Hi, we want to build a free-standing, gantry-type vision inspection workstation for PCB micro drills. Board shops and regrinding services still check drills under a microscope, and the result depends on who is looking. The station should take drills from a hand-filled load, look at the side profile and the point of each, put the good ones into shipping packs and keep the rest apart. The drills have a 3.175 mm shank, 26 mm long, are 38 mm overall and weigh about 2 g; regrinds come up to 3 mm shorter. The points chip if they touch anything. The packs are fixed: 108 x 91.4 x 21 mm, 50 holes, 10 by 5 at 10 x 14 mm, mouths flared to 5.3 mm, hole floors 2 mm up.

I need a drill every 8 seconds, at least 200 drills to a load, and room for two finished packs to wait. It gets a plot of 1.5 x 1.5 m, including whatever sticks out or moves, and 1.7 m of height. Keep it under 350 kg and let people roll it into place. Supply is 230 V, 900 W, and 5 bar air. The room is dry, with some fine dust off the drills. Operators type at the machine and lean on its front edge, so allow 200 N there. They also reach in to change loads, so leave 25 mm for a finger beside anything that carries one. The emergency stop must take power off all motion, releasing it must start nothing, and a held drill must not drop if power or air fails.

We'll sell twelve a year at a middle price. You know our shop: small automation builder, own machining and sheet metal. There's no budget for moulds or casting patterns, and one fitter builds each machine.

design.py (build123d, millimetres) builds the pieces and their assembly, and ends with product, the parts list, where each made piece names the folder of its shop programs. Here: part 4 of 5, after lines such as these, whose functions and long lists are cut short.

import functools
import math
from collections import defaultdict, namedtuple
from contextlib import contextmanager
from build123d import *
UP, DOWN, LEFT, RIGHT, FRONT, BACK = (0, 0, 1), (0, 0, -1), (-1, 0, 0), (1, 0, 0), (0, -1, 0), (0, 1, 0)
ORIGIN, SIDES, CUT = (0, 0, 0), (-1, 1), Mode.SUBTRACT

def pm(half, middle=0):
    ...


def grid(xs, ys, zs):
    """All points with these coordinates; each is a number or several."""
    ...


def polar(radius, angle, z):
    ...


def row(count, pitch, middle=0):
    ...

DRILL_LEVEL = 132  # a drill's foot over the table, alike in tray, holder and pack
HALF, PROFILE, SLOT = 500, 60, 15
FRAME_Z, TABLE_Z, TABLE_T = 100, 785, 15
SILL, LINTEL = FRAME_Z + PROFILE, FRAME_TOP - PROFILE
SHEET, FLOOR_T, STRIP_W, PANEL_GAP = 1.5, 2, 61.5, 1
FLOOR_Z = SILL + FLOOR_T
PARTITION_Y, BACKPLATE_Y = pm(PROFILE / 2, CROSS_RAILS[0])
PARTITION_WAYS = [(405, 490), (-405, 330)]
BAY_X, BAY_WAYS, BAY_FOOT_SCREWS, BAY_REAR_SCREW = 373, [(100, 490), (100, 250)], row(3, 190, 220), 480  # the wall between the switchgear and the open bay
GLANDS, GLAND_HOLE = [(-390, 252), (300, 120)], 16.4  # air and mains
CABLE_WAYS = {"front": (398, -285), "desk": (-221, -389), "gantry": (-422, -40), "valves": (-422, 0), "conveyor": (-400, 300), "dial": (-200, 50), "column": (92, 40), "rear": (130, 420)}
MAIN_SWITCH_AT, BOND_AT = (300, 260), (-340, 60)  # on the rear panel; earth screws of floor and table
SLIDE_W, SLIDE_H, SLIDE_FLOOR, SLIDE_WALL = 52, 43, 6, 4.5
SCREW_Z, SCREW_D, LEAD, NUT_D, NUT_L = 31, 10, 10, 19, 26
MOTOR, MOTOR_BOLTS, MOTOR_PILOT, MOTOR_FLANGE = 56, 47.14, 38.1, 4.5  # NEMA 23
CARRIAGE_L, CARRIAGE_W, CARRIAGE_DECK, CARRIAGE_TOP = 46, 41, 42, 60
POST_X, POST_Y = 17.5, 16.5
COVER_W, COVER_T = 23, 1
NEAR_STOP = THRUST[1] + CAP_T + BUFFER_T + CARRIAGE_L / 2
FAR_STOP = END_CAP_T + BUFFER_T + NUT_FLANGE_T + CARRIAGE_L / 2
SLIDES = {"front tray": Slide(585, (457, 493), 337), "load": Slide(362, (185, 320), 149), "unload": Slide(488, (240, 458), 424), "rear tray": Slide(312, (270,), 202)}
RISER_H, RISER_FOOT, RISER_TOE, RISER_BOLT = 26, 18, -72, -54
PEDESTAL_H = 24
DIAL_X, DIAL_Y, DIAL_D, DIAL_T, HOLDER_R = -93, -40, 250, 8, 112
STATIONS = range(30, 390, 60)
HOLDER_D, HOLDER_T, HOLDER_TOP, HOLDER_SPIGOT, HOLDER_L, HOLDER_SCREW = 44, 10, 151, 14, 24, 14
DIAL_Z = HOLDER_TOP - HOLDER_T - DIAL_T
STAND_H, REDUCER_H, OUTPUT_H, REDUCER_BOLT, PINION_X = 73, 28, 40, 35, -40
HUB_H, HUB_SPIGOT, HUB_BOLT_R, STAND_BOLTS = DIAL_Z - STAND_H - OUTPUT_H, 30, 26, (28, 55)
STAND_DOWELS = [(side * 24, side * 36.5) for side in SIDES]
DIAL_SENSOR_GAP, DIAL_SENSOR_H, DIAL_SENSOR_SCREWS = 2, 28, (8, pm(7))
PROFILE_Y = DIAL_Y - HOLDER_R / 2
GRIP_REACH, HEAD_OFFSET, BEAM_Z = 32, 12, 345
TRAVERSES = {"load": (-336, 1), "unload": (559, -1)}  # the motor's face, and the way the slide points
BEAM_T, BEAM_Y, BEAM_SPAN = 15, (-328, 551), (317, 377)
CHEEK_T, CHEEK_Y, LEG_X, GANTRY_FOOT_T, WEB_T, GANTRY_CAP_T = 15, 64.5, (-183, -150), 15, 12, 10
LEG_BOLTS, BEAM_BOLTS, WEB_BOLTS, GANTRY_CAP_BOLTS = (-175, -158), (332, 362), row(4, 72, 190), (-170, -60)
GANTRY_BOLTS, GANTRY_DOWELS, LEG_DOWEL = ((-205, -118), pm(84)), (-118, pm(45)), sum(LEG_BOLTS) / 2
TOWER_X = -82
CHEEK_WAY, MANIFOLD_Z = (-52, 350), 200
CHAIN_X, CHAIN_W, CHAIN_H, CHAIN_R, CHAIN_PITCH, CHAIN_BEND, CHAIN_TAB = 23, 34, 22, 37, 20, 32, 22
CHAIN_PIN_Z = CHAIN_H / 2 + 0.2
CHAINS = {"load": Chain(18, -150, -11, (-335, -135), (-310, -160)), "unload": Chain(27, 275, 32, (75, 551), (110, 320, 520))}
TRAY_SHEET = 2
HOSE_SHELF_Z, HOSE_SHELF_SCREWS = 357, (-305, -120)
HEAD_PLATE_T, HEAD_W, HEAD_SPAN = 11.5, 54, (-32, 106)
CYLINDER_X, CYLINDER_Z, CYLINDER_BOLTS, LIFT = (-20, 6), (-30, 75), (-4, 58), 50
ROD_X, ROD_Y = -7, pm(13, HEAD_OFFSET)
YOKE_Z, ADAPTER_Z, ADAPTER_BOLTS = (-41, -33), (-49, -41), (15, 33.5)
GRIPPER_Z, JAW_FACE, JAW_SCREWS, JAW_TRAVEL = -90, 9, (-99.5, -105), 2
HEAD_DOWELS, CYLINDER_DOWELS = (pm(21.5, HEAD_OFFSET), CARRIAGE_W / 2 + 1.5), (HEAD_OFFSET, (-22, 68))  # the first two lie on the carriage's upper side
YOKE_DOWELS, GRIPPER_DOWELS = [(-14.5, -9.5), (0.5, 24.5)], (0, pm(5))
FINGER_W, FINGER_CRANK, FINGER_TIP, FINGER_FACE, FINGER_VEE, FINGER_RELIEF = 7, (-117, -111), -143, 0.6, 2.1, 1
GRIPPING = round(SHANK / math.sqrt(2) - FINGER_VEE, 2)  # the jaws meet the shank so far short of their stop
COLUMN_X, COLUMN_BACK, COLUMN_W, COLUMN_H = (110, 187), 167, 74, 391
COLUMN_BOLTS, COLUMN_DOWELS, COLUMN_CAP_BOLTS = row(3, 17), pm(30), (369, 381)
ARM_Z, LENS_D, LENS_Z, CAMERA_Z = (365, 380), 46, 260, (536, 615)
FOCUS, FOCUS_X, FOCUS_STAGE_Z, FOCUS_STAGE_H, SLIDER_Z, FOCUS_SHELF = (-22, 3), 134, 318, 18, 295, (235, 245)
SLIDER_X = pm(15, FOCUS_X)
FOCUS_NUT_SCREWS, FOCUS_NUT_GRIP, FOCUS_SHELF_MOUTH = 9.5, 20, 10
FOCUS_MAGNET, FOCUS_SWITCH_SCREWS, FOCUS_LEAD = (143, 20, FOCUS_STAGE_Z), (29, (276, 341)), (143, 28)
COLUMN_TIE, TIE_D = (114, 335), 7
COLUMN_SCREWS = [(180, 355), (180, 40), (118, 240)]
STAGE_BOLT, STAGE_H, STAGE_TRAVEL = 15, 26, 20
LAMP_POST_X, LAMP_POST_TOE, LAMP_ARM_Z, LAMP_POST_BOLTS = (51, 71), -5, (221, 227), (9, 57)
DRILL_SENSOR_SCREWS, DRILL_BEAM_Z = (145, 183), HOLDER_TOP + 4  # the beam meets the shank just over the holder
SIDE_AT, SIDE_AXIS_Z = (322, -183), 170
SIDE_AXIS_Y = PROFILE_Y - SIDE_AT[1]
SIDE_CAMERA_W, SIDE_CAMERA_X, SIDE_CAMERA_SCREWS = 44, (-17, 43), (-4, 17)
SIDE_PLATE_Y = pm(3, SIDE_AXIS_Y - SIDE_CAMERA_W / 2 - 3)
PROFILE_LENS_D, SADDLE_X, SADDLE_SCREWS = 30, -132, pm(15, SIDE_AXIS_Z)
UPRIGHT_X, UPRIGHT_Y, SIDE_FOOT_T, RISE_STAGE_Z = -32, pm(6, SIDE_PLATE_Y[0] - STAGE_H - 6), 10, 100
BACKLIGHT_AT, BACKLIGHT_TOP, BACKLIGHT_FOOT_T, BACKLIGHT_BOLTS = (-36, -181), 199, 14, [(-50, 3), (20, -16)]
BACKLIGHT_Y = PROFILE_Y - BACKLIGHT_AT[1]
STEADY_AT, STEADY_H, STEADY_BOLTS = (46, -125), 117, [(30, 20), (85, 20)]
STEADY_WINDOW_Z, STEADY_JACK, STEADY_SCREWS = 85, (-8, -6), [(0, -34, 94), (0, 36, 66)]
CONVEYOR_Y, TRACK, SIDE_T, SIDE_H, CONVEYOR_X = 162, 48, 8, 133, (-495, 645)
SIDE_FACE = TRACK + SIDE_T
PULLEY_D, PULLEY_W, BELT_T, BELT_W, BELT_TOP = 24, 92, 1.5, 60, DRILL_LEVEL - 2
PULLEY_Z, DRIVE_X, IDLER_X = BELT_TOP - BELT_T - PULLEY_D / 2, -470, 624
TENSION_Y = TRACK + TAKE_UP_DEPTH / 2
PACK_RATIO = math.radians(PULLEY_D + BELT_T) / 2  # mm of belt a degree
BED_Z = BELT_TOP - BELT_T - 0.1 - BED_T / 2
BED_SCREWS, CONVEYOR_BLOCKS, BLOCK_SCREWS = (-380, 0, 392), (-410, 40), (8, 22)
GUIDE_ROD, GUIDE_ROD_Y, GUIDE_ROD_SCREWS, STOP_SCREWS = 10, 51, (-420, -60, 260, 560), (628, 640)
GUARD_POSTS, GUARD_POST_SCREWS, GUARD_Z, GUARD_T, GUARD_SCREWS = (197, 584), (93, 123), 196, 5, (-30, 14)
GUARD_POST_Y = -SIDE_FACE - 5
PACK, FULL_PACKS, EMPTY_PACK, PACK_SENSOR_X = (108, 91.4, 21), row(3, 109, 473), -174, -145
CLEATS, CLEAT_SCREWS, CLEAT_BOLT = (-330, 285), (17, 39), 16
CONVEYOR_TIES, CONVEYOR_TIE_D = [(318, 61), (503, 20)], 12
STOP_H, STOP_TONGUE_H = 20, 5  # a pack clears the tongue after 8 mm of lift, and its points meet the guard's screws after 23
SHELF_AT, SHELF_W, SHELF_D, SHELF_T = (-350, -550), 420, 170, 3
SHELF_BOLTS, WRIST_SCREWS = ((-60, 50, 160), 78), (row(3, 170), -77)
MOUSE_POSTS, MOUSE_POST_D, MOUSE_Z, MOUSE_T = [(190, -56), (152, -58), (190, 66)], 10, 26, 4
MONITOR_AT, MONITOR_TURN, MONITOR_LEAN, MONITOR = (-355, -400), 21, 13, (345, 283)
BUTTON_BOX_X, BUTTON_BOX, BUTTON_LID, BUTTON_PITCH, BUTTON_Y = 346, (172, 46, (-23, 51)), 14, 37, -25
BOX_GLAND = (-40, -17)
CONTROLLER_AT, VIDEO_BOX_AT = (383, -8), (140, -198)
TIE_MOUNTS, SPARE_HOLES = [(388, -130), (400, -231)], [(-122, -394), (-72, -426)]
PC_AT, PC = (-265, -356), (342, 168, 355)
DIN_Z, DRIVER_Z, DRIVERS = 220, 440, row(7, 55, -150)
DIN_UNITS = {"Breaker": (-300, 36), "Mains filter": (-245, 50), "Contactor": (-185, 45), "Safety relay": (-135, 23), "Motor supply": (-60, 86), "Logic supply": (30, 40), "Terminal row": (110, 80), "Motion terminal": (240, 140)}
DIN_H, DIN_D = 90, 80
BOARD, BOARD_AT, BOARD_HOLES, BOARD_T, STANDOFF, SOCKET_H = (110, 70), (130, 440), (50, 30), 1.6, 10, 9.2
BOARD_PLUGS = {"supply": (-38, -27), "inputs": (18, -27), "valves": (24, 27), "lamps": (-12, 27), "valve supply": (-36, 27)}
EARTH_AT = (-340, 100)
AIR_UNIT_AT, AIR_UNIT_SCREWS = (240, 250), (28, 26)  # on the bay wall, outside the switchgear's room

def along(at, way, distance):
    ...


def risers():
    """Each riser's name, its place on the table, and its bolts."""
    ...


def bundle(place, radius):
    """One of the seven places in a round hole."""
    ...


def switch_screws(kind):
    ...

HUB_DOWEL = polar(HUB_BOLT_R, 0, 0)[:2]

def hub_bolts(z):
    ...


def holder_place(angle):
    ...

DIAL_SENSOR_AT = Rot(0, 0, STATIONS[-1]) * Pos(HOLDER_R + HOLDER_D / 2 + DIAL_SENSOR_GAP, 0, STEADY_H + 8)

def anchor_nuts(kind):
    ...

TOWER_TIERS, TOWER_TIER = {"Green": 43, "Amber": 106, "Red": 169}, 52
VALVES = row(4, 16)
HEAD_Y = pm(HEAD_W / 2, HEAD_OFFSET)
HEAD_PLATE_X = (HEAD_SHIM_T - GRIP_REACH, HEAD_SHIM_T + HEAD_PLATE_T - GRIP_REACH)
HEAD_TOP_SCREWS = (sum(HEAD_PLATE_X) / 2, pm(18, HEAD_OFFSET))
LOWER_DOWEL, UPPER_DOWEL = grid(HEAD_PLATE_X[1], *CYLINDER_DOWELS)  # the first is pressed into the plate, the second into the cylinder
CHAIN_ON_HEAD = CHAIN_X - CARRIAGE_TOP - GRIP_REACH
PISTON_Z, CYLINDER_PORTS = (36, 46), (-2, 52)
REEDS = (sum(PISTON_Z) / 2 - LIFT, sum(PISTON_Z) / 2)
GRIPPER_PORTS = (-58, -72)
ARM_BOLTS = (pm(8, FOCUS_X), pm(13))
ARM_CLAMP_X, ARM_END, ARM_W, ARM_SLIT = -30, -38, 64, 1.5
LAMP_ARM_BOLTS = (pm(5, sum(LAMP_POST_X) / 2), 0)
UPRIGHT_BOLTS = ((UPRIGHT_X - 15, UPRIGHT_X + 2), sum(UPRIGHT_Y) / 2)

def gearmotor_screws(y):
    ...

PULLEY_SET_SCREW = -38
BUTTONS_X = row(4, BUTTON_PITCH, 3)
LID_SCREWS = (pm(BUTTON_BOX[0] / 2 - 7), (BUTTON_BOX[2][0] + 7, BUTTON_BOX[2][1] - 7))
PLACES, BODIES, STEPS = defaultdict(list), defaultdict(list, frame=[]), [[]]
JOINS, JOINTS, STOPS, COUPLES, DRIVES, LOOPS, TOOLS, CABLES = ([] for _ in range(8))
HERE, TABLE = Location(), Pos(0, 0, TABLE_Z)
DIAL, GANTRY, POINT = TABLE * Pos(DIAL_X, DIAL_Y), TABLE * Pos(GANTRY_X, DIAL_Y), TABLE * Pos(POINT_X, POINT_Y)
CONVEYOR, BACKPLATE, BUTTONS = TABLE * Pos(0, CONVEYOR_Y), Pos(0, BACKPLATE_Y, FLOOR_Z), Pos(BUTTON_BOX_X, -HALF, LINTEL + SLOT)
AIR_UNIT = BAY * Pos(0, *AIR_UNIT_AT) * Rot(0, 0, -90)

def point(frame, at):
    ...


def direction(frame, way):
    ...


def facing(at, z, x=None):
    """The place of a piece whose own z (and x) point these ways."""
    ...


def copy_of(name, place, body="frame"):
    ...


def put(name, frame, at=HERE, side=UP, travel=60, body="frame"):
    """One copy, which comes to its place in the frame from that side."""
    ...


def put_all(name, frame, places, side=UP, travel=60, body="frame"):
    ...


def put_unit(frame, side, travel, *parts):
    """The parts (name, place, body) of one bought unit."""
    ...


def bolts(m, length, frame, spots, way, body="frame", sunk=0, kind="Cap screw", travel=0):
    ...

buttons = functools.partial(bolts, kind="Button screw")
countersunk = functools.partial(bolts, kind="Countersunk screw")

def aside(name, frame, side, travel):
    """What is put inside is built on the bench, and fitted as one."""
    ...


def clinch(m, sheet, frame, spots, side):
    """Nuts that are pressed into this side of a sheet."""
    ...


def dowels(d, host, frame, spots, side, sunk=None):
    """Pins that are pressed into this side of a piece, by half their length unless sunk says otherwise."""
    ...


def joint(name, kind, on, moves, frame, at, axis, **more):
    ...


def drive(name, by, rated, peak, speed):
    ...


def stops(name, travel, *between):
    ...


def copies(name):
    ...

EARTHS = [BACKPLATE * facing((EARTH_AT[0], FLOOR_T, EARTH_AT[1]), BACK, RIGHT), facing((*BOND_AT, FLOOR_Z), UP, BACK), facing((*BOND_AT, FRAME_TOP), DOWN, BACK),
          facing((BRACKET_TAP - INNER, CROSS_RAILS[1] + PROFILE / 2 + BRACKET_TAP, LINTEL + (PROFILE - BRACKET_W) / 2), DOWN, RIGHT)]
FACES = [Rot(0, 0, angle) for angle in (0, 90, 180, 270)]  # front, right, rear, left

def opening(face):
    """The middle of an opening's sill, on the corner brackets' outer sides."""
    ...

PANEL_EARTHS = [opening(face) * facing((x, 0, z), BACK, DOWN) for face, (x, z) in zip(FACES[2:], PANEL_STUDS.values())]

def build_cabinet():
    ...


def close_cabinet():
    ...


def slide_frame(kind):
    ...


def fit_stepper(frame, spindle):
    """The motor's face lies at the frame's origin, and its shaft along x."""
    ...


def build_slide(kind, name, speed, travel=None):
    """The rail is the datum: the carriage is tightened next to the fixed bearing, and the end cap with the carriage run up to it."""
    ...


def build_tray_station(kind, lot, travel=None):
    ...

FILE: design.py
def build_dial():
    halves = (HERE, Rot(0, 0, 180))
    dowels(4, "Table-1", DIAL, [(*at, 0) for at in STAND_DOWELS], UP)
    for stand, half in zip(put_all("Dial stand", DIAL, halves), halves):
        dowels(4, stand, DIAL * half, [(*STAND_DOWELS[1], STAND_H)], UP)
    bolts(6, 25, DIAL, grid(pm(STAND_BOLTS[0]), pm(STAND_BOLTS[1]), 12), DOWN)
    gear = DIAL * Pos(0, 0, STAND_H)
    with aside("dial drive", gear, UP, 80):
        _, output, pinion = put_unit(gear, UP, 30, ("Reducer housing", HERE, "frame"), ("Reducer output", HERE, "dial"), ("Reducer pinion", Pos(PINION_X, 0), "dial rotor"))
        motor = fit_stepper(gear * facing((PINION_X, 0, 0), LEFT, UP), "dial rotor")
        bolts(3, 3, gear, [(PINION_X - 6.5, 0, 11)], RIGHT, "dial rotor", kind="Set screw", travel=35)
    bolts(5, 40, gear, grid(pm(REDUCER_BOLT), pm(REDUCER_BOLT), REDUCER_H), DOWN)
    hub = put("Dial hub", gear, Pos(0, 0, OUTPUT_H), body="dial")
    dowel = put("Dowel", gear, Pos(*HUB_DOWEL, OUTPUT_H - 6), body="dial")
    plate = DIAL * Pos(0, 0, DIAL_Z)
    put("Dial plate", plate, body="dial")
    bolts(5, 30, plate, hub_bolts(DIAL_T), DOWN, "dial", 5)
    for angle in STATIONS:
        station = plate * holder_place(angle)
        with aside(f"holder at {angle}", station, UP, 30):
            holder = put("Holder", station, body="dial")
            insert = put("Holder insert", station, facing((0, 0, HOLDER_T), DOWN), UP, 30, "dial")
        bolts(3, 12, station, grid(0, pm(HOLDER_SCREW), HOLDER_T), DOWN, "dial", 4)
        JOINS.append([insert, holder, "press"])
        if angle not in (150, 210):  # two holders return empty
            JOINS.append([put("Drill", station, Pos(0, 0, HOLDER_T + DRILL_LEVEL - HOLDER_TOP), UP, 25, "dial"), insert, "rests"])
    JOINS.append([dowel, hub, "press"])
    joint("dial", "hinge", "frame", "dial", gear, (0, 0, REDUCER_H), UP)
    joint("dial rotor", "hinge", "frame", "dial rotor", gear, (PINION_X, 0, 0), UP)
    COUPLES.append({"follows": "dial rotor", "drive": "dial", "ratio": -18, "between": [pinion, output], "unit": True})
    drive("dial", motor, 4.5, 6, 150)

    steady = TABLE * Pos(*STEADY_AT)
    with aside("steady", steady, RIGHT, 60):
        put("Steady foot", steady)
        put("Steady block", steady, side=LEFT)
        bolts(5, 30, steady, grid(-36, (8, 32), 30), RIGHT, sunk=16)
        bolts(5, 10, steady, STEADY_SCREWS, LEFT)
        bolts(5, 35, steady, [(*STEADY_JACK, STEADY_H - 5)], DOWN)  # props the plate under the sensor
        put("Steady plate", steady, Pos(0, 0, STEADY_H))
        bolts(4, 12, steady, grid(-20, pm(34), STEADY_H + 8), DOWN, sunk=4.5)
        put("Dial sensor", DIAL * DIAL_SENSOR_AT)
        bolts(3, 30, DIAL * DIAL_SENSOR_AT, grid(*DIAL_SENSOR_SCREWS, DIAL_SENSOR_H), DOWN, sunk=4)
    bolts(6, 40, steady, [(x, y, 53) for x, y in STEADY_BOLTS], DOWN, sunk=25)


def build_gantry():
    dowels(6, "Table-1", GANTRY, grid(*GANTRY_DOWELS, 0), UP)
    with aside("gantry column", GANTRY, UP, 40):
        dowels(4, put("Gantry foot", GANTRY), GANTRY, grid(LEG_DOWEL, pm(CHEEK_Y), GANTRY_FOOT_T), UP)
        put_all("Gantry cheek", GANTRY, [Pos(0, y) for y in pm(CHEEK_Y)])
        bolts(6, 20, GANTRY, grid(LEG_BOLTS, pm(CHEEK_Y), 0), UP, sunk=7)
        put("Gantry web", GANTRY, Pos(LEG_X[1], 0), RIGHT)
        bolts(6, 16, GANTRY, grid(LEG_X[1] + WEB_T, pm(CHEEK_Y), WEB_BOLTS), LEFT, sunk=7)
        put("Valve manifold", GANTRY, Pos(LEG_X[1], 0, MANIFOLD_Z), LEFT)
        bolts(4, 25, GANTRY, grid(LEG_X[1] - 18, pm(40), MANIFOLD_Z), RIGHT)
    bolts(8, 25, GANTRY, grid(*GANTRY_BOLTS, GANTRY_FOOT_T), DOWN)
    top = GANTRY * Pos(0, 0, BEAM_SPAN[1])
    put("Gantry cap", top)
    bolts(6, 16, top, grid(GANTRY_CAP_BOLTS, pm(CHEEK_Y), GANTRY_CAP_T), DOWN, sunk=6)
    tower = top * Pos(TOWER_X, 0, GANTRY_CAP_T)
    put_unit(tower, UP, 30, ("Tower lamp", HERE, "frame"), *[(f"{colour} lens", Pos(0, 0, z), "frame") for colour, z in TOWER_TIERS.items()])
    buttons(4, 12, tower, grid(0, pm(34), 4), DOWN)
    put("Beam", GANTRY, side=RIGHT)
    bolts(6, 20, GANTRY, grid(0, pm(CHEEK_Y), BEAM_BOLTS), LEFT, sunk=7)
    put("Hose shelf", GANTRY, Pos(-BEAM_T, 0, HOSE_SHELF_Z), LEFT)
    buttons(4, 10, GANTRY, grid(-BEAM_T - SHEET, HOSE_SHELF_SCREWS, HOSE_SHELF_Z + 12), RIGHT)


def head_frame(kind):
    start, way = TRAVERSES[kind]
    return GANTRY * Pos(CARRIAGE_TOP + GRIP_REACH, start + way * SLIDES[kind].carriage - HEAD_OFFSET, BEAM_Z)


def chain_frame(kind):
    """At the chain's fixed pin; its lower run points along -y."""
    way = TRAVERSES[kind][1]
    return GANTRY * Pos(CHAIN_X, CHAINS[kind].anchor - way * CHAIN_TAB, BEAM_SPAN[1] + TRAY_SHEET + CHAIN_PIN_Z) * Rot(0, 0, 90 - 90 * way)


def chain_pins(kind, travel=0):
    """Where the pins lie on the lower run, the bend and the upper run, with the head moved by so much."""
    end = point(chain_frame(kind).inverse() * head_frame(kind), (0, CHAINS[kind].on_head, 0))[1] - CHAIN_TAB + travel

    def on_track(s):
        angle = min(max((s - lower) / CHAIN_R, 0), math.pi)
        return (0, max(s - lower - math.pi * CHAIN_R, 0) - min(s, lower) - CHAIN_R * math.sin(angle), CHAIN_R * (1 - math.cos(angle)))

    lower = (CHAINS[kind].links * CHAIN_PITCH - math.pi * CHAIN_R - end) / 2
    for _ in range(4):  # a link is a chord, and a little shorter than its arc
        s, pins = 0, [ORIGIN]
        for _ in range(CHAINS[kind].links):
            for _ in range(5):
                s += CHAIN_PITCH - math.dist(on_track(s), pins[-1])
            pins.append(on_track(s))
        lower += (pins[-1][1] - end) / 2
    return pins


Link = namedtuple("Link", "name place bend")


def chain_links(kind, travel=0):
    pins = chain_pins(kind, travel)
    slopes = [math.degrees(math.atan2(b[2] - a[2], a[1] - b[1])) for a, b in zip(pins, pins[1:])]
    return [Link(f"{kind} chain link {k + 1}", chain_frame(kind) * Pos(pins[k]) * Rot(-slope, 0, 0), slope - before) for k, (before, slope) in enumerate(zip([0] + slopes, slopes))]


def build_chain(kind):
    on, carriage = "frame", f"{kind} carriage"
    fixed, moving = chain_frame(kind), chain_frame(kind) * Pos(chain_pins(kind)[-1])
    for name, frame, body in (("Chain fixed end", fixed, on), ("Chain moving end", moving, carriage)):
        put(name, frame, travel=30, body=body)
        buttons(3, 6, frame, grid(pm(8), CHAIN_TAB, 2 - CHAIN_PIN_Z), DOWN, body, travel=30)
    for name, place, bend in chain_links(kind):
        STEPS[-1].append({"put": [copy_of("Chain link", place, name)], "in_place": "opened"})  # snapped: its cheeks spring over the pins
        joint(name, "hinge", on, name, place, ORIGIN, LEFT, range=[round(-bend - 0.2, 1), round(CHAIN_BEND - bend, 1)], limp=True)
        on = name
    LOOPS.append({"between": [on, carriage], "at": point(moving, ORIGIN), "axis": direction(moving, RIGHT)})


def build_head(kind):
    build_slide(kind, f"{kind} traverse", 400)
    frame, carriage, lift = head_frame(kind), f"{kind} carriage", f"{kind} lift"
    jaws = {f"{kind} grip": HERE, f"{kind} counter grip": Rot(0, 0, 180)}
    put("Head shim", frame, side=RIGHT, body=carriage)
    with aside(f"{kind} head plate with its dowels", frame, RIGHT, 60):
        plate = put("Head plate", frame, side=RIGHT, body=carriage)
        dowels(3, plate, frame, grid(HEAD_PLATE_X[0], *HEAD_DOWELS), LEFT)
        dowels(3, plate, frame, [LOWER_DOWEL], RIGHT)
    bolts(4, 16, frame, grid(HEAD_PLATE_X[1], pm(POST_X, HEAD_OFFSET), pm(POST_Y)), LEFT, carriage, 4.2)
    with aside(f"{kind} cylinder with its dowel", frame, RIGHT, 30):
        cylinder = put_unit(frame, RIGHT, 30, ("Lift cylinder", HERE, carriage), ("Lift rods", HERE, lift))
        dowels(3, cylinder[0], frame, [UPPER_DOWEL], LEFT)
    bolts(4, 30, frame, grid(CYLINDER_X[1], HEAD_OFFSET, CYLINDER_BOLTS), LEFT, carriage, 4.5)
    with aside(f"{kind} gripper", frame, DOWN, 10):
        gripper, *slides = put_unit(frame, UP, 30, ("Gripper", HERE, lift), *[("Gripper jaw", at, body) for body, at in jaws.items()])
        dowels(3, gripper, frame, grid(*GRIPPER_DOWELS, ADAPTER_Z[0]), UP)
        dowels(3, put("Gripper adapter", frame, body=lift), frame, [(*at, ADAPTER_Z[1]) for at in YOKE_DOWELS], UP)
        bolts(3, 10, frame, grid(pm(9), 0, ADAPTER_Z[1]), DOWN, lift, 3.5)
        for body, at in jaws.items():
            put("Finger", frame * at, side=RIGHT, travel=20, body=body)
            bolts(2.5, 8, frame * at, grid(JAW_FACE + 4, 0, JAW_SCREWS), LEFT, body)
    bolts(4, 16, frame, grid(ROD_X, ADAPTER_BOLTS, ADAPTER_Z[0]), UP, lift)

    top = GANTRY * Pos(0, 0, BEAM_SPAN[1])
    with aside(f"{kind} chain tray with its nuts", top, UP, 60):
        clinch(3, put(f"{kind.capitalize()} chain tray", top), top, anchor_nuts(kind), DOWN)
    buttons(4, 8, top, grid(-BEAM_T / 2, CHAINS[kind].screws, TRAY_SHEET), DOWN)
    crown = frame * Pos(0, 0, HEAD_SPAN[1])
    with aside(f"{kind} chain bracket with its nuts", crown, UP, 60):
        clinch(3, put("Chain bracket", crown, body=carriage), crown, grid(pm(8, CHAIN_ON_HEAD), CHAINS[kind].on_head, 0), DOWN)
    buttons(4, 10, frame, grid(*HEAD_TOP_SCREWS, HEAD_SPAN[1] + TRAY_SHEET), DOWN, carriage)
    build_chain(kind)

    joint(lift, "slide", carriage, lift, frame, (ROD_X, HEAD_OFFSET, CYLINDER_Z[0]), DOWN, range=[0, LIFT])
    stops(lift, (0, LIFT), *cylinder)
    drive(lift, cylinder, 100, 150, 200)
    for (body, at), jaw in zip(jaws.items(), slides):
        joint(body, "slide", lift, body, frame * at, (7, 0, GRIPPER_Z - 2.5), RIGHT, range=[0, JAW_TRAVEL])
        stops(body, (0, JAW_TRAVEL), gripper, jaw)
    COUPLES.append({"follows": f"{kind} counter grip", "drive": f"{kind} grip", "ratio": 1, "between": [slides[1], slides[0]], "unit": True})
    drive(f"{kind} grip", (gripper, slides[0]), 10, 15, 40)
    TOOLS.append({"on": gripper, "at": point(frame, (0, 0, FINGER_TIP)), "payload_kg": 0.005})

def build_point_camera():
    face, lens = COLUMN_X[1], "focus slide"
    stage = lambda z: facing((COLUMN_BACK, 0, z), LEFT, UP)
    middle = FOCUS_STAGE_Z + sum(FOCUS) / 2
    with aside("ring light stand", POINT, RIGHT, 60):
        put("Lamp post", POINT)
        put("Drill sensor", POINT, Pos(LAMP_POST_X[0], 0), LEFT)
        bolts(3, 20, POINT, grid(LAMP_POST_X[0] - 14, 0, DRILL_SENSOR_SCREWS), RIGHT)
        put("Lamp arm", POINT)
        bolts(4, 12, POINT, grid(*LAMP_ARM_BOLTS, LAMP_ARM_Z[1]), DOWN)
        put("Ring light", POINT, Pos(0, 0, LAMP_ARM_Z[0]), DOWN, 20)
        buttons(3, 12, POINT, grid(pm(20), 0, LAMP_ARM_Z[1]), DOWN)
    bolts(5, 25, POINT, grid(LAMP_POST_BOLTS, 0, -TABLE_T), UP, travel=110)
    dowels(6, "Table-1", POINT, grid(COLUMN_BACK + 10, COLUMN_DOWELS, 0), UP)
    with aside("camera column", POINT, UP, 40):
        put("Column", POINT)
        table = put_unit(POINT, LEFT, 30, ("Focus table base", stage(middle), "frame"), ("Focus table slide", stage(FOCUS_STAGE_Z), lens))
        bolts(3, 20, POINT, grid(face, pm(STAGE_BOLT), pm(STAGE_BOLT, middle)), LEFT, sunk=4.5)
        slider = put("Focus slider", POINT, side=LEFT, body=lens)
        bolts(3, 30, POINT, grid(SLIDER_X[0], pm(STAGE_BOLT), pm(STAGE_BOLT, FOCUS_STAGE_Z)), RIGHT, lens, 4.5)
        JOINS.append([put("Magnet", POINT, facing(FOCUS_MAGNET, FRONT), BACK, 20, lens), slider, "glue"])
        put("Focus switches", POINT, side=BACK)
        buttons(3, 8, POINT, grid(COLUMN_BACK - 3, *FOCUS_SWITCH_SCREWS), RIGHT)
        under = Pos(FOCUS_X, 0, FOCUS_SHELF[0])
        with aside("focus drive", POINT, DOWN, 40):
            motor, shaft, nut = put_unit(POINT, DOWN, 30, ("Focus motor", under, "frame"), ("Focus screw", under, "focus screw"), ("Focus nut", Pos(FOCUS_X, 0, SLIDER_Z), lens))
            STEPS[-1].append({"put": [copy_of("Focus shelf", POINT)], "path": [[0, 0, 10], [60, 0, 0]]})
            bolts(3, 10, POINT, grid(pm(15.5, FOCUS_X), pm(15.5), FOCUS_SHELF[1]), DOWN, sunk=4)
        bolts(5, 25, POINT, grid(face, pm(24), sum(FOCUS_SHELF) / 2), LEFT, sunk=5)
        bolts(3, 25, POINT, grid(pm(FOCUS_NUT_SCREWS, FOCUS_X), 0, ARM_Z[0]), DOWN, lens, ARM_Z[0] - SLIDER_Z - FOCUS_NUT_GRIP)
    bolts(8, 30, POINT, grid(COLUMN_BACK + 10, COLUMN_BOLTS, -TABLE_T), UP, travel=110)
    arm = put("Lens arm", POINT, body=lens)
    bolts(5, 20, POINT, grid(*ARM_BOLTS, ARM_Z[1]), DOWN, lens, 6)
    put("Column cap", POINT)
    bolts(5, 25, POINT, grid(face, pm(24), COLUMN_CAP_BOLTS), LEFT, sunk=5)
    for side in SIDES:
        put("Column cover", POINT, Pos(0, side * (COLUMN_W + COVER_T) / 2), (0, side, 0), 20)
        if side < 0:
            put("Cover tie", POINT, facing((COLUMN_TIE[0], -COLUMN_W / 2, COLUMN_TIE[1]), BACK), BACK, 90)
        buttons(3, 6, POINT, [(x, side * (COLUMN_W / 2 + COVER_T), z) for x, z in (*COLUMN_SCREWS, COLUMN_TIE)], (0, -side, 0))
    JOINS.append([put("Point lens", POINT, Pos(0, 0, LENS_Z), UP, 130, lens), arm, "clamp"])
    bolts(5, 30, POINT, [(ARM_CLAMP_X, ARM_W / 2, sum(ARM_Z) / 2)], FRONT, lens, 14)
    put("Point camera", POINT, Pos(0, 0, CAMERA_Z[0]), body=lens)
    joint("focus", "slide", "frame", lens, POINT, (COLUMN_BACK - 4, 0, FOCUS_STAGE_Z), UP, range=list(FOCUS))
    joint("focus screw", "hinge", "frame", "focus screw", POINT * under, ORIGIN, UP)
    stops("focus", FOCUS, *table)
    COUPLES.append({"follows": "focus screw", "drive": "focus", "ratio": -180, "between": [shaft, nut], "unit": True})
    drive("focus", (motor, shaft), 140, 280, 10)  # 0.15 and 0.3 N m on a lead of 2 at 30%


def hand_stage(name, frame, on, moves):
    pair = put_unit(frame, UP, 30, ("Hand stage base", HERE, on), ("Hand stage slide", HERE, moves))
    joint(name, "slide", on, moves, frame, (0, 0, 4), RIGHT, range=list(pm(STAGE_TRAVEL / 2)), holds_by=pair)
    stops(name, pm(STAGE_TRAVEL / 2), *pair)


def build_profile_camera():
    frame, across, rise = TABLE * Pos(*SIDE_AT), "camera saddle", "profile camera"
    hand_stage("camera across", frame * Rot(0, 0, 90), "frame", across)
    bolts(4, 20, frame, grid(pm(STAGE_BOLT), pm(STAGE_BOLT), -TABLE_T), UP, travel=110)
    with aside("camera angle", frame, UP, 30):
        put("Camera foot", frame, Pos(0, 0, STAGE_H), body=across)
        put("Camera upright", frame, body=across)
        bolts(5, 16, frame, grid(*UPRIGHT_BOLTS, STAGE_H), UP, across, 5)
    bolts(4, 12, frame, grid(pm(STAGE_BOLT), pm(STAGE_BOLT), STAGE_H + SIDE_FOOT_T), DOWN, across, 4, travel=120)
    stage_bolts = lambda y: grid(pm(STAGE_BOLT, UPRIGHT_X), y, pm(STAGE_BOLT, RISE_STAGE_Z))
    with aside("height stage", frame, UP, 60):
        hand_stage("camera height", frame * facing((UPRIGHT_X, UPRIGHT_Y[1], RISE_STAGE_Z), BACK, DOWN), across, rise)
        put("Camera plate", frame, side=BACK, travel=20, body=rise)
        bolts(4, 12, frame, stage_bolts(SIDE_PLATE_Y[1]), FRONT, rise)
    bolts(4, 12, frame, stage_bolts(UPRIGHT_Y[0]), BACK, across, 6)
    mount = Pos(SIDE_CAMERA_X[0], SIDE_AXIS_Y, SIDE_AXIS_Z)
    put("Profile camera", frame, mount * facing(ORIGIN, RIGHT, BACK), body=rise)
    buttons(4, 12, frame, grid(SIDE_CAMERA_SCREWS, SIDE_PLATE_Y[0], SIDE_AXIS_Z), BACK, rise)
    put("Lens saddle", frame, body=rise)
    buttons(3, 12, frame, grid(SADDLE_X, SIDE_PLATE_Y[0], SADDLE_SCREWS), BACK, rise)
    STEPS[-1].append({"put": [copy_of("Profile lens", frame * mount, rise)], "path": [[-10, 0, 0], [0, 30, 0]]})

    light = TABLE * Pos(*BACKLIGHT_AT)
    with aside("backlight stand", light, FRONT, 40):
        put("Backlight foot", light)
        put("Backlight post", light)
        bolts(3, 16, light, grid(pm(4), 0, 0), UP, sunk=4)
    bolts(5, 25, light, [(x, y, BACKLIGHT_FOOT_T) for x, y in BACKLIGHT_BOLTS], DOWN)
    with aside("backlight on its arm", light, UP, 60):
        put("Backlight arm", light, Pos(0, 0, BACKLIGHT_TOP))
        lamp = Pos(1, BACKLIGHT_Y, BACKLIGHT_TOP)
        put_unit(light, DOWN, 20, ("Backlight", lamp, "frame"), ("Backlight window", lamp, "frame"))
        bolts(3, 12, light, grid(0, pm(12, BACKLIGHT_Y), BACKLIGHT_TOP + 6), DOWN)
    bolts(3, 12, light, grid(pm(4), 0, BACKLIGHT_TOP + 6), DOWN)
    JOINS.append([put("Light controller", TABLE, Pos(*CONTROLLER_AT)), "Table-1", "rests"])
    JOINS.extend([name, "Table-1", "glue"] for name in put_all("Tie mount", TABLE, [Pos(*at) for at in TIE_MOUNTS]))


def build_conveyor():
    frame = CONVEYOR
    drive_axis, idler_axis = (frame * facing((x, 0, PULLEY_Z), FRONT, RIGHT) for x in (DRIVE_X, IDLER_X))

    def bearing(axis, z, side, body):
        return put_unit(axis, side, 20, ("Pulley outer ring", Pos(0, 0, z), body[0]), ("Pulley inner ring", Pos(0, 0, z), body[1]))

    def fasten(side):
        buttons(6, 16, frame, grid(CONVEYOR_BLOCKS, side * SIDE_FACE, BLOCK_SCREWS) + [(x, side * SIDE_FACE, z) for x, z in CONVEYOR_TIES], (0, -side, 0))
        buttons(4, 16, frame, grid(BED_SCREWS, side * SIDE_FACE, BED_Z), (0, -side, 0))

    with aside("conveyor", frame, UP, 40):
        front = put("Front conveyor side", frame)
        put_all("Conveyor block", frame, [Pos(x, 0) for x in CONVEYOR_BLOCKS], BACK)
        put("Conveyor bed", frame, Pos(0, 0, BED_Z), BACK)
        put_all("Conveyor tie", frame, [facing((x, -TRACK, z), BACK) for x, z in CONVEYOR_TIES], BACK)
        fasten(-1)
        outer, inner = bearing(drive_axis, TRACK, DOWN, ("frame", "drive pulley"))
        pulley = put("Drive pulley", drive_axis, side=DOWN, body="drive pulley")
        JOINS.extend([[outer, front, "press"], [inner, pulley, "press"]])
        with aside("idler", frame, BACK, 30):
            idler = put("Idler pulley", idler_axis, body="idler pulley")
            axle = put("Idler axle", idler_axis, travel=120)
            for z, side in ((PULLEY_W / 2 - 5, UP), (-PULLEY_W / 2, DOWN)):
                outer, inner = bearing(idler_axis, z, side, ("idler pulley", "frame"))
                JOINS.extend([[outer, idler, "press"], [inner, axle, "press"]])
        belt = put("Belt", frame, Pos((DRIVE_X + IDLER_X) / 2, 0, PULLEY_Z), BACK, 100)
        put("Rear conveyor side", frame, side=BACK)
        fasten(1)
        bolts(3, 30, frame, grid(CONVEYOR_X[1], pm(TENSION_Y), PULLEY_Z), LEFT)
        behind = Pos(DRIVE_X, SIDE_FACE, PULLEY_Z)
        motor = put_unit(frame, BACK, 40, ("Gearmotor", behind, "frame"), ("Gearmotor shaft", behind, "drive pulley"))
        bolts(4, 16, frame, gearmotor_screws(TRACK), BACK, travel=125)
        bolts(4, 8, drive_axis, [(0, 11.5, PULLEY_SET_SCREW)], FRONT, "drive pulley", kind="Set screw")
        put_all("Guide rod", frame, [Pos(0, y, SIDE_H + GUIDE_ROD / 2) for y in pm(GUIDE_ROD_Y)])
        bolts(3, 12, frame, grid(GUIDE_ROD_SCREWS, pm(GUIDE_ROD_Y), SIDE_H + GUIDE_ROD), DOWN, sunk=4)
        put("Pack stop", frame, Pos(0, 0, SIDE_H))
        bolts(3, 25, frame, grid(STOP_SCREWS, TRACK + SIDE_T / 2, SIDE_H + STOP_H), DOWN)
    for cleat in [frame * Pos(x, 0) * face * Pos(0, -SIDE_FACE) for x in CLEATS for face in FACES[::2]]:
        put("Conveyor cleat", cleat, side=FRONT, travel=20)
        buttons(4, 12, cleat, grid(0, -6, CLEAT_SCREWS), BACK)
        buttons(5, 16, cleat, [(0, -CLEAT_BOLT, 6)], DOWN)
    put("Pack sensor", frame, Pos(PACK_SENSOR_X, -SIDE_FACE), FRONT, 20)
    buttons(4, 12, frame, grid(pm(28, PACK_SENSOR_X), -SIDE_FACE - 8, 112), BACK, sunk=3)
    put_all("Guard post", frame, [Pos(x, GUARD_POST_Y) for x in GUARD_POSTS], FRONT, 20)
    buttons(4, 16, frame, grid(GUARD_POSTS, GUARD_POST_Y - 5, GUARD_POST_SCREWS), BACK)
    JOINS.extend([name, belt, "rests"] for name in put_all("Full pack", frame, [Pos(x, 0, BELT_TOP) for x in FULL_PACKS]))  # held by the stop, with the belt slipping under them
    put("Empty pack", frame, Pos(EMPTY_PACK, 0, BELT_TOP), body="pack")
    with aside("guard", frame, UP, 30):
        put("Guard", frame, Pos(0, 0, GUARD_Z + GUARD_T))
        put_all("Guard arm", frame, [Pos(x, 0, GUARD_Z) for x in GUARD_POSTS], DOWN)
        buttons(4, 16, frame, grid(GUARD_POSTS, GUARD_SCREWS, GUARD_Z), UP)
        put_all("Nut M4", frame, map(Pos, grid(GUARD_POSTS, GUARD_SCREWS, GUARD_Z + 2 * GUARD_T)), UP, 10)
    buttons(4, 16, frame, grid(GUARD_POSTS, GUARD_POST_Y, GUARD_Z + 2 * GUARD_T), DOWN)
    joint("conveyor", "hinge", "frame", "drive pulley", drive_axis, ORIGIN, DOWN)
    joint("idler", "hinge", "frame", "idler pulley", idler_axis, ORIGIN, DOWN)
    # The pack has no slide of its own: it lies between the guide rods, and the belt carries it by friction
    joint("pack", "slide", "frame", "pack", frame, (EMPTY_PACK, 0, BELT_TOP), RIGHT, range=[DRIVE_X + PACK[0] / 2 - EMPTY_PACK, FULL_PACKS[0] - PACK[0] - EMPTY_PACK], lifts_off=True, comes_out=True)
    COUPLES.append({"follows": "idler", "drive": "conveyor", "between": [idler, pulley], "belt": belt})
    drive("conveyor", motor, 1.5, 2, 225)


def build_operator_place():
    shelf = TABLE * Pos(*SHELF_AT)
    plate = put("Keyboard shelf", shelf)
    buttons(5, 16, shelf, grid(*SHELF_BOLTS, SHELF_T), DOWN)
    put("Wrist rest", shelf)
    buttons(4, 10, shelf, grid(*WRIST_SCREWS, 0), UP)
    keyboard = put("Keyboard", shelf, Pos(-47, 1, SHELF_T))
    put_all("Mouse spacer", shelf, [Pos(*at, SHELF_T) for at in MOUSE_POSTS])
    pad = put("Mouse plate", shelf, Pos(0, 0, MOUSE_Z))
    buttons(4, 35, shelf, [(*at, MOUSE_Z + MOUSE_T) for at in MOUSE_POSTS], DOWN)
    put_all("Nut M4", shelf, [Pos(*at, -3.2) for at in MOUSE_POSTS[:2]], DOWN, 10)  # the third screw goes into the table
    mouse = put("Mouse", shelf, Pos(158, 10, MOUSE_Z + MOUSE_T) * Rot(0, 0, 8))
    stand = Pos(*MONITOR_AT) * Rot(0, 0, MONITOR_TURN)
    monitor, _ = put_unit(TABLE, LEFT, 300, ("Monitor", stand, "frame"), ("Monitor panel", stand, "frame"))
    JOINS.extend([[keyboard, plate, "rests"], [mouse, pad, "rests"], [monitor, "Table-1", "rests"]])

    _, depth, (low, top) = BUTTON_BOX
    put("Button box", BUTTONS, side=FRONT)
    buttons(6, 12, BUTTONS, grid(pm(60), -4, 0), BACK)
    for x, names in zip(BUTTONS_X, (("Start button", "Start cap"), ("Hold button", "Hold cap"), ("Selector",), ("Stop button",))):
        put_unit(BUTTONS, UP, 40, *[(name, Pos(x, BUTTON_Y, top) * Rot(0, 0, -45), "frame") for name in names])
    put_all("Ring nut", BUTTONS, map(Pos, grid(BUTTONS_X, BUTTON_Y, top - 9)), DOWN, 30)
    put("Gland", BUTTONS, facing((*BOX_GLAND, low), DOWN), DOWN, 20)
    put("Gland nut", BUTTONS, Pos(*BOX_GLAND, low + 3), UP, 12)
    put("Button box lid", BUTTONS, Pos(0, -depth), FRONT)
    buttons(4, 20, BUTTONS, grid(LID_SCREWS[0], -depth - BUTTON_LID, LID_SCREWS[1]), BACK, sunk=2.5)


def build():
    build_cabinet()
    build_conveyor()
    for name, at, xs in risers():
        put(name, TABLE, Pos(*at))
        bolts(8, 30, TABLE * Pos(*at), grid(xs, RISER_BOLT, RISER_FOOT), DOWN)
    build_tray_station("rear tray", "Sorted drills")
    build_gantry()
    build_dial()
    build_profile_camera()
    build_tray_station("front tray", "Incoming drills", [-250, 150])  # the controller's stroke; limits and buffers lie beyond it
    build_head("load")
    build_head("unload")
    build_point_camera()
    close_cabinet()
    build_operator_place()


# ---------------------------------------------------------------- cables and tubes under the table

LEAD_BLACK, LEAD_GREY, LEAD_EARTH, TUBE = "black rubber", "grey plastic", "#9bc53d plastic", "#f2683a plastic"
LUG_MOUTH = (16, 0, 2.8)


def cable(d, finish, points, bend=None):
    """Straight runs between corners (x, y, z), or (x, y, z, body) off the frame, joined by bends; (x, y, z, body, way) is a guide that it runs through."""
    spots, bodies = [Vector(*p[:3]) for p in points], [p[3] if len(p) > 3 else "frame" for p in points]
    runs = [b - a for a, b in zip(spots, spots[1:])]
    room = [run.length * (0.9 if k in (0, len(runs) - 1) else 0.49) for k, run in enumerate(runs)]
    through = [(bodies[0], spots[0], runs[0])]
    for k, (before, after) in enumerate(zip(runs, runs[1:])):
        if len(points[k + 1]) > 4:
            through.append((bodies[k + 1], spots[k + 1], Vector(*points[k + 1][4])))
        elif (turn := before.get_angle(after)) > 1:
            back = min(max((bend or 4 * d) * math.tan(math.radians(turn / 2)), 2 * d), *room[k : k + 2])
            through += [(bodies[k + 1], spots[k + 1] - before.normalized() * back, before), (bodies[k + 1], spots[k + 1] + after.normalized() * back, after)]
    through.append((bodies[-1], spots[-1], runs[-1]))
    CABLES.append({"d": d, "finish": finish, "through": [[body, [round(v, 1) for v in at], [round(v, 3) for v in way.normalized()]] for body, at, way in through]})


def route(frame, points, body="frame"):
    return [(*point(frame, at), body) for at in points]


def on_backplate(x, y, z):
    return tuple(point(BACKPLATE, (x, y + FLOOR_T, z)))


def terminal(name, x, y, rise):
    """Out of a DIN unit's upper or lower terminals, by so much."""
    x, z = DIN_UNITS[name][0] + x, DIN_Z + math.copysign(DIN_H / 2, rise)
    return [on_backplate(x, y, z), on_backplate(x, y, z + rise)]


def driver_plug(k, z, out):
    return [on_backplate(DRIVERS[k], 86, DRIVER_Z + z), on_backplate(DRIVERS[k], 86 + out, DRIVER_Z + z)]


def input_plug(k):
    x = DIN_UNITS["Motion terminal"][0] - 63 + 9 * k
    return [on_backplate(x, DIN_D, DIN_Z + 12), on_backplate(x, 250 + 8 * k, DIN_Z + 12)]


def board_plug(name, out):
    x, z = BOARD_PLUGS[name]
    return [on_backplate(BOARD_AT[0] - x, STANDOFF + BOARD_T + SOCKET_H, BOARD_AT[1] + z), on_backplate(BOARD_AT[0] - x, out, BOARD_AT[1] + z)]


def pc_plug(y, z, out):
    return [(PC_AT[0], PC_AT[1] + y, FLOOR_Z + z), (PC_AT[0] - out, PC_AT[1] + y, FLOOR_Z + z)]


def through_table(start, level, way, place, rise):
    """On from start, across the cabinet at this level, and up through a hole in the table."""
    x, y = (a + b for a, b in zip(CABLE_WAYS[way], bundle(place, 9)))
    return [*start, (*start[-1][:2], level), (x, start[-1][1], level), (x, y, level), (x, y, TABLE_Z + rise)]


def through_partition(way, place):
    x, z = (a + b for a, b in zip(PARTITION_WAYS[way], bundle(place, 12)))
    return [(x, BACKPLATE_Y + 110, FLOOR_Z + z), (x, PARTITION_Y - 50, FLOOR_Z + z)]


def through_bay(start, place):
    """On from start, out through the bay wall, and forward through the partition."""
    (x, _, z), end = through_partition(0, place)
    y, inside = BAY_WAYS[0][0] + bundle(place, 12)[0], BAY_X - 30 - 4 * place
    return [*start, (inside, start[-1][1], z), (inside, y, z), (x, y, z), end]


def wire_supplies():
    (air_x, air_z), (mains_x, z) = ((-x, SILL + z) for x, z in GLANDS)
    inlet = terminal("Breaker", 0, 48, z - FLOOR_Z - DIN_Z + DIN_H / 2)
    feed, load = (route(opening(FACES[2]), grid(MAIN_SWITCH_AT[0], (30 - SHEET, out), MAIN_SWITCH_AT[1] + dz)) for out, dz in ((80, -5), (200, 5)))
    cable(8, LEAD_BLACK, [*feed, (*feed[1][:2], z), (mains_x, HALF + 70, z), (mains_x, HALF + 70, 4), (mains_x - 120, HALF + 70, 4)])
    cable(8, LEAD_BLACK, [*load, (mains_x, 200, z), *inlet[::-1]])
    links = [("Breaker", 0, "Mains filter", 0, 48, 30), ("Mains filter", 10, "Terminal row", 0, 14, -70), ("Terminal row", -12, "Contactor", -10, 26, -55), ("Terminal row", -24, "Logic supply", 0, 38, -40),
             ("Contactor", -10, "Motor supply", -25, 14, 45), ("Motor supply", 25, "Terminal row", -20, 14, 45), ("Logic supply", 0, "Terminal row", -32, 26, 30), ("Safety relay", -4, "Contactor", 8, 48, 30),
             ("Terminal row", -34, "Safety relay", 5, 50, -30), ("Terminal row", 32, "Motion terminal", -62, 14, 30), ("Safety relay", -5, "Motion terminal", -40, 30, -85)]
    for source, a, load, b, y, rise in links:
        cable(6, LEAD_GREY, terminal(source, a, y, rise) + terminal(load, b, y, rise)[::-1])
    earth = terminal("Terminal row", 34, 10, EARTH_AT[1] - DIN_Z + DIN_H / 2)
    cable(3, LEAD_EARTH, earth + route(EARTHS[0], [LUG_MOUTH]))
    for k, lug in enumerate(EARTHS[1:] + PANEL_EARTHS):
        start, end = on_backplate(DIN_UNITS["Terminal row"][0] - 34 + 8 * k, DIN_D, DIN_Z - 18 + 4 * k), route(lug, [along(LUG_MOUTH, RIGHT, 50 + 10 * k), LUG_MOUTH])
        cable(3, LEAD_EARTH, [start, (start[0], end[0][1], start[2]), (*end[0][:2], start[2]), *end])
    for k, x in enumerate(DRIVERS):
        feed = on_backplate(DIN_UNITS["Terminal row"][0] + 30 - 10 * k, DIN_D, DIN_Z)
        cable(5, LEAD_GREY, [feed, along(feed, BACK, 76 - 8 * k), *driver_plug(k, -36, 70 - 8 * k)[::-1]])
        pulses = terminal("Motion terminal", 50 - 12 * k, 48, 265 - 6 * k)
        signal = driver_plug(k, 27, 22)
        cable(4, LEAD_BLACK, [*pulses, (pulses[1][0], signal[1][1], pulses[1][2]), (*signal[1][:2], pulses[1][2]), *signal[::-1]])
    cable(4, LEAD_GREY, [*terminal("Safety relay", 6, 50, 70), terminal("Terminal row", 34, 50, 70)[1], *board_plug("valve supply", 62)[::-1]])
    cable(4, LEAD_GREY, [*terminal("Terminal row", 22, 38, 50), *board_plug("supply", 45)[::-1]])
    cable(6, LEAD_GREY, [*terminal("Motion terminal", -50, 40, 50), *board_plug("inputs", 40)[::-1]])
    mains = terminal("Terminal row", 12, 50, -90)
    cable(7, LEAD_BLACK, [*mains, along(mains[1], BACK, 130), along(through_partition(1, 4)[0], BACK, 90), *through_partition(1, 4), *pc_plug(50, 300, 120)[::-1]])
    mains = terminal("Terminal row", 24, 50, -105)
    screen = through_table([*mains, along(mains[1], BACK, 160), along(through_partition(1, 2)[0], BACK, 120), *through_partition(1, 2)], 660, "desk", 2, 30)
    cable(6, LEAD_BLACK, screen + route(SCREEN_FRAME, [(110, 50, 60), (60, 20, 70), (60, 8, 83.5)]))
    card = terminal("Motion terminal", 0, 50, -120)
    cable(9, LEAD_GREY, [*card, along(card[1], BACK, 190), along(through_partition(1, 5)[0], BACK, 60), *through_partition(1, 5), *pc_plug(20, 110, 110)[::-1]])
    cable(8, TUBE, route(AIR_UNIT, grid((-20, -80), 28, 0)) + [(air_x, 420, air_z), (air_x, HALF + 70, air_z), (air_x, HALF + 70, 4), (air_x - 120, HALF + 70, 4)])
    way = AIR_UNIT_AT[0] - BAY_WAYS[1][0]
    dump, coil = terminal("Safety relay", -5, 50, -140), route(AIR_UNIT, [(way, -90, 12), (way, 28, 12), (way - 30, 28, 35), (56, 28, 35)])
    cable(4, LEAD_GREY, [*dump, (dump[1][0], coil[0][1], dump[1][2]), *coil])
    air = through_table([p[:3] for p in route(AIR_UNIT, [(56, 28, 0), (way, 28, 0), (way, -130, 0)])], 600, "valves", 0, 120)
    cable(8, TUBE, air + route(GANTRY, [(LEG_X[1] - 9, 20, 120), (LEG_X[1] - 9, 20, MANIFOLD_Z - 28)]))


def wire_head(kind, valves, place):
    frame, way = head_frame(kind), TRAVERSES[kind][1]
    carriage, lift = f"{kind} carriage", f"{kind} lift"

    def through_chain(lane, y, level):
        x, top, exit_y = CHAIN_X + lane, BEAM_SPAN[1] + TRAY_SHEET + CHAIN_PIN_Z, 8 - way * lane
        return (route(GANTRY, [(-30, y, level), (-30, y, top + 6), (x, y, top + 6), (x, CHAINS[kind].anchor + way * 30, top)])
                + [(*point(link.place, (way * lane, -CHAIN_PITCH / 2, 0)), link.name, direction(link.place, FRONT)) for link in chain_links(kind)]
                + route(frame, [(CHAIN_ON_HEAD + lane, exit_y, top + 2 * CHAIN_R - BEAM_Z), (-14, exit_y - 16, 130)], carriage))

    ports = [(LEG_X[1] + x, y, y + dy * way, level) for y in valves for x, dy, level in ((-4.5, 0, 335), (-13, 6, 343))]
    fitting = lambda z: (ROD_X, HEAD_Y[0] - 8, z + 16)
    ends = [route(frame, [(-2, -24, 112), along(fitting(CYLINDER_PORTS[1]), UP, 18), fitting(CYLINDER_PORTS[1])], carriage),
            route(frame, [(2, -30, 112), (-21, -30, 62), along(fitting(CYLINDER_PORTS[0]), UP, 16), fitting(CYLINDER_PORTS[0])], carriage)]
    for k, z in enumerate(GRIPPER_PORTS):
        ends.append(route(frame, [(28 + 4 * k, -24, 90), (10 + 4 * k, -44, 4), (-48 - 4 * k, -32, -44)], carriage) + route(frame, [(-26, -28, -74 - 4 * k), (20, -28, z), (20, -10, z)], lift))
    for lane, (x, y, spread, level), end in zip(row(5, 4.5), ports, ends):
        start = route(GANTRY, [(x, y, MANIFOLD_Z + 36), (x, y, MANIFOLD_Z + 60), (x, spread, level)])
        cable(4, TUBE, start + through_chain(lane, spread, level) + end, CHAIN_R)
    reeds = through_table(input_plug(4 + place), 640 + 5 * place, "valves", 1 + 3 * place, 352)
    sensor = (CYLINDER_X[1] - 0.5, HEAD_OFFSET + 22, REEDS[1] + 11)
    cable(2.5, "white plastic", route(frame, grid(*sensor[:2], (REEDS[0] + 11, REEDS[1] - 11)), carriage))  # the lower sensor's lead runs on beside the upper one's
    cable(2.5, "white plastic", reeds + through_chain(9, 2 * -way, 352) + route(frame, [along(sensor, UP, 77), sensor], carriage), CHAIN_R)


def wire_axes():
    gland = lambda kind, *more: route(slide_frame(kind), [*more, (-55, 0, SCREW_Z - 18)])
    switches = lambda kind, *more: route(slide_frame(kind), [*more, (more[-1][0], -SLIDE_W / 2 - 3, SCREW_Z)])
    lead = through_bay(driver_plug(5, -14, 190), 0)
    x, y = CABLE_WAYS["front"]
    cable(8, LEAD_GREY, [*lead, (x - 3, y - 3, lead[-1][2]), (x - 3, y - 3, TABLE_Z + 45 - PEDESTAL_H), *gland("front tray", (-76, 4, SCREW_Z - 18))])
    cable(6, LEAD_GREY, through_table(driver_plug(4, -14, 110), 695, "rear", 1, 63 - PEDESTAL_H) + gland("rear tray", (-105, 0, SCREW_Z - 18)))
    cable(6, LEAD_GREY, through_table(driver_plug(3, -14, 100), 720, "dial", 0, 30) + route(DIAL, grid((CABLE_WAYS["dial"][0] - DIAL_X, PINION_X - MOTOR / 2), 0, 30)))
    for k, (kind, (start, way)) in enumerate(TRAVERSES.items()):
        x, z = CHEEK_WAY
        behind = start - way * 55
        run = [(x - 3, -way * 20, z + 3), (x - 3, -way * 110, z + 3), (-30, -way * 200, z - 1), (-30, behind + way * 40, z - 1), (-24, behind + way * 16, BEAM_Z), (3, behind + way * 16, BEAM_Z)]
        cable(6, LEAD_GREY, through_table(driver_plug(k, -14, 90), 690 + 10 * k, "gantry", 4 - 2 * k, z + 12) + route(GANTRY, run))
        y = start + way * (NEAR_STOP + 45 if way > 0 else SLIDES[kind].length - FAR_STOP - 20)
        if way > 0:  # this rail hangs under its slide
            run = [(x + 4, -32, z - 4), (x + 4, -100, z - 4), (-24, y + 30, 304), (SCREW_Z, y, 304), (SCREW_Z, y, BEAM_Z - SLIDE_W / 2 - 3)]
        else:
            run = [(-24, 45, z + 20), (-24, 45, 386), (SCREW_Z, 45, 386), (SCREW_Z, 66, 373), (SCREW_Z, start - switch_screws(kind)[1] - 5, 373)]
        cable(3, LEAD_BLACK, through_table(input_plug(k), 620 + 5 * k, "gantry", 5 - 4 * k, z + 20) + route(GANTRY, run))
    cable(3, LEAD_BLACK, through_table(input_plug(2), 708, "dial", 4, 20) + switches("front tray", (500, -70, SCREW_Z)))
    cable(3, LEAD_BLACK, through_table(input_plug(3), 635, "rear", 3, 20) + switches("rear tray", (120, -70, SCREW_Z)))
    wire_head("load", VALVES[:2], 0)
    wire_head("unload", VALVES[:1:-1], 1)
    cable(5, LEAD_GREY, through_table(driver_plug(2, -14, 120), 705, "column", 3, 205) + route(POINT, [(FOCUS_X - 21, 12, 205)]))
    over_shelf = FOCUS_SHELF[1] + 10
    cable(3, LEAD_BLACK, through_table(input_plug(13), 645, "column", 6, over_shelf) + route(POINT, grid(*FOCUS_LEAD, (over_shelf, FOCUS_SWITCH_SCREWS[1][0] + 10))))
    cable(6, LEAD_BLACK, through_table(board_plug("valves", 220), 660, "valves", 3, MANIFOLD_Z - 35) + route(GANTRY, [(LEG_X[1] - 42, VALVES[3], MANIFOLD_Z - 35)]))
    cable(5, LEAD_BLACK, through_table(board_plug("lamps", 230), 668, "gantry", 0, 362) + route(GANTRY, [(TOWER_X, 0, 362), (TOWER_X, 0, BEAM_SPAN[1] + GANTRY_CAP_T)]))
    cable(5, LEAD_GREY, through_table(driver_plug(6, -14, 154), 676, "conveyor", 0, PULLEY_Z - 8) + route(CONVEYOR, [(DRIVE_X + 20, SIDE_FACE + 82, PULLEY_Z - 8)]))
    cable(3, LEAD_BLACK, through_table(input_plug(12), 684, "conveyor", 2, PULLEY_Z - 8) + route(CONVEYOR, [(DRIVE_X + 20, SIDE_FACE + 90, PULLEY_Z - 8)]))
    cable(3, LEAD_BLACK, through_table(input_plug(6), 650, "column", 5, 12) + route(TABLE, [(100, -55, 12), (100, -70, 70)]) + route(DIAL * DIAL_SENSOR_AT, [(45, 30, 8), (40, 0, 8), (15, 0, 8)]))
    cable(3, LEAD_GREY, through_table(input_plug(7), 655, "column", 4, 164) + route(POINT, grid(LAMP_POST_X[0] - 7, (22, 6), 164)))
    cable(3, LEAD_BLACK, through_table(input_plug(8), 702, "dial", 2, 20) + route(CONVEYOR, [(-250, -SIDE_FACE - 30, 20), (-250, -SIDE_FACE - 5, 120), (PACK_SENSOR_X - 40, -SIDE_FACE - 5, 120)]))


SCREEN_FRAME = TABLE * Pos(*MONITOR_AT) * Rot(0, 0, MONITOR_TURN)

def wire_optics_and_desk():
    top = CAMERA_Z[1] + 28
    video = through_table([*pc_plug(0, 150, 90), *through_partition(1, 1)[::-1]], 540, "column", 0, 240)
    cable(7, LEAD_BLACK, video + route(POINT, [(52, 40, 370), (74, 14, 580)]) + route(POINT, [(60, 0, 676), (10, 0, 696), (0, 0, top + 18), (0, 0, top)], "focus slide"), 60)
    video = through_table(pc_plug(-20, 150, 50), 600, "front", 1, 34)
    plug = (SIDE_AT[0] + SIDE_CAMERA_X[1] + 28, PROFILE_Y, SIDE_AXIS_Z)
    cable(7, LEAD_BLACK, video + route(TABLE, [(410, -200, 12), (416, -130, 20)]) + route(TABLE, [(438, PROFILE_Y, SIDE_AXIS_Z), plug], "profile camera"), 40)
    left, y = CONTROLLER_AT[0] - 55, CONTROLLER_AT[1]
    supply = terminal("Terminal row", 0, 50, 40)
    cable(4, LEAD_BLACK, through_table([*supply, along(supply[1], BACK, 160)], 560, "column", 1, 14) + route(TABLE, [(100, 78, 8), (230, 78, 8), (280, y + 22, 12), (left, y + 22, 12)]))
    cable(4, TUBE, route(TABLE, [(left, y, 26), (260, y, 26), (215, -40, 6), (104, -34, 6), (108, -26, 290)]) + route(POINT, [(94, -4, 290), (94, 10, 208), (23, 10, 208)]))
    x, y_post = BACKLIGHT_AT
    cable(3, LEAD_BLACK, route(TABLE, [(left, y - 22, 12), (270, y - 22, 12), (220, -58, 3), (x, -58, 3), (x, y_post + 15, 3), (x, y_post + 15, BACKLIGHT_TOP - 6), (x, PROFILE_Y - 20, BACKLIGHT_TOP - 6)]))
    x, y = VIDEO_BOX_AT
    cable(6, LEAD_GREY, [*pc_plug(40, 60, 50), (PC_AT[0] - 50, y - 12, FLOOR_Z + 12), (x - 49, y - 12, FLOOR_Z + 12)])
    screen = through_table([(x - 49, y + 12, FLOOR_Z + 12), (-345, y + 12, FLOOR_Z + 12)], 640, "desk", 1, 22)
    cable(6, LEAD_BLACK, screen + route(SCREEN_FRAME, [(90, 20, 45), (74, 10, 62), (74, 8, 83.5)]))
    shelf = TABLE * Pos(*SHELF_AT)
    cable(3.5, LEAD_BLACK, through_table(pc_plug(-50, 270, 30), 620, "desk", 4, 16) + route(shelf, [(80, 95, 12), (80, 69, 12)]))
    cable(3, LEAD_BLACK, through_table(pc_plug(-62, 270, 30), 610, "desk", 5, 40) + route(shelf, [(146, 95, 40), (150.2, 65.4, 40)]))
    stop, reset = ([*relay, along(relay[1], BACK, 330)] for relay in (terminal("Safety relay", x, 30, 60) for x in (6, -5)))
    leads = zip((*BUTTONS_X, BUTTONS_X[1] + 6), (*map(input_plug, (9, 10, 11)), stop, reset))
    for k, (button, start) in enumerate(leads):
        place, level = along((*BOX_GLAND, -56), polar(1, 72 * k, 0), 2.6), 10 - 3 * k
        inside = route(BUTTONS, [along(place, BACK, 120), place, (*place[:2], level), (button, BUTTON_Y, level), (button, BUTTON_Y, BUTTON_BOX[2][1] - 30)])
        cable(3, LEAD_BLACK, through_bay(start, k + 1) + inside)


def wire_up():
    wire_supplies()
    wire_axes()
    wire_optics_and_desk()


# One cycle: the heads grip in the tray and on the dial, the dial indexes, the point is focused, and the heads let go on the dial and in the pack.
PACK_FEED = 76
CYCLE = [
    (1.5, {"front tray": -56, "load traverse": -48, "unload traverse": 11, "load grip": JAW_TRAVEL, "unload grip": JAW_TRAVEL, "pack": PACK_FEED, "conveyor": round(PACK_FEED / PACK_RATIO, 1)}),
    (0.4, {"load lift": LIFT, "unload lift": LIFT}),
    (0.2, {"load grip": GRIPPING, "unload grip": GRIPPING}),
    (0.4, {"load lift": 0, "unload lift": 0}),
    (1.2, {"dial": 60, "load traverse": 87, "unload traverse": -79, "focus": -12}),
    (0.4, {"load lift": LIFT, "unload lift": LIFT}),
    (0.2, {"load grip": JAW_TRAVEL, "unload grip": JAW_TRAVEL}),
    (0.4, {"load lift": 0, "unload lift": 0}),
    (1.3, {"dial": 120, "unload traverse": -337, "rear tray": -64, "front tray": -240, "load traverse": 0, "focus": 0}),
    (1.4, {"unload traverse": 0, "rear tray": 0, "front tray": 0, "load grip": 0, "unload grip": 0}),
]


def rolled_chain(kind, travel):
    """The angles of a chain's hinges. One hinge in each run is left to follow the others."""
    pairs = list(zip(chain_links(kind), chain_links(kind, travel)))
    return {drawn.name: round(moved.bend - drawn.bend, 3) for k, (drawn, moved) in enumerate(pairs) if k not in (3, len(pairs) - 2)}


def show():
    """The cycle, with each traverse in stretches of one chain link at most."""
    now, out = defaultdict(int), [{"light": True, "seconds": 0.3}]
    for seconds, goal in CYCLE:
        heads = {kind: f"{kind} traverse" for kind in CHAINS if f"{kind} traverse" in goal}
        count = max([math.ceil(abs(goal[name] - now[name]) / CHAIN_PITCH) for name in heads.values()], default=1)
        for k in range(1, count + 1):
            move = {name: round(now[name] + (to - now[name]) * k / count, 2) for name, to in goal.items()}
            for kind, name in heads.items():
                move.update(rolled_chain(kind, move[name]))
            out.append({"move": move, "seconds": round(seconds / count, 3), "steady": count > 1})
        now.update(goal)
    return out


if __name__ == "__main__":
    build()
    wire_up()
    assembly = Compound(children=[
        *copies("Post"),  # Post
        *copies("Slot nut"),  # Slot nut
        *copies("Rail"),  # Rail
        *copies("Floor sheet"),  # Floor sheet
        *copies("Clinch nut M4"),  # Clinch nut M4
        *copies("Partition"),  # Partition
        *copies("Corner bracket"),  # Corner bracket
        *copies("Foot plate"),  # Foot plate
        *copies("Castor fork"),  # Castor fork
        *copies("Castor wheel"),  # Castor wheel
        *copies("Foot pad"),  # Foot pad
        *copies("Foot stem"),  # Foot stem
        *copies("Foot nut"),  # Foot nut
        *copies("Bay wall"),  # Bay wall
        *copies("Grommet"),  # Grommet
        *copies("Filter regulator"),  # Filter regulator
        *copies("Panel block"),  # Panel block
        *copies("Backplate"),  # Backplate
        *copies("Clinch nut M3"),  # Clinch nut M3
        *copies("DIN rail"),  # DIN rail
        *copies("Motion terminal"),  # Motion terminal
        *copies("Terminal row"),  # Terminal row
        *copies("Logic supply"),  # Logic supply
        *copies("Motor supply"),  # Motor supply
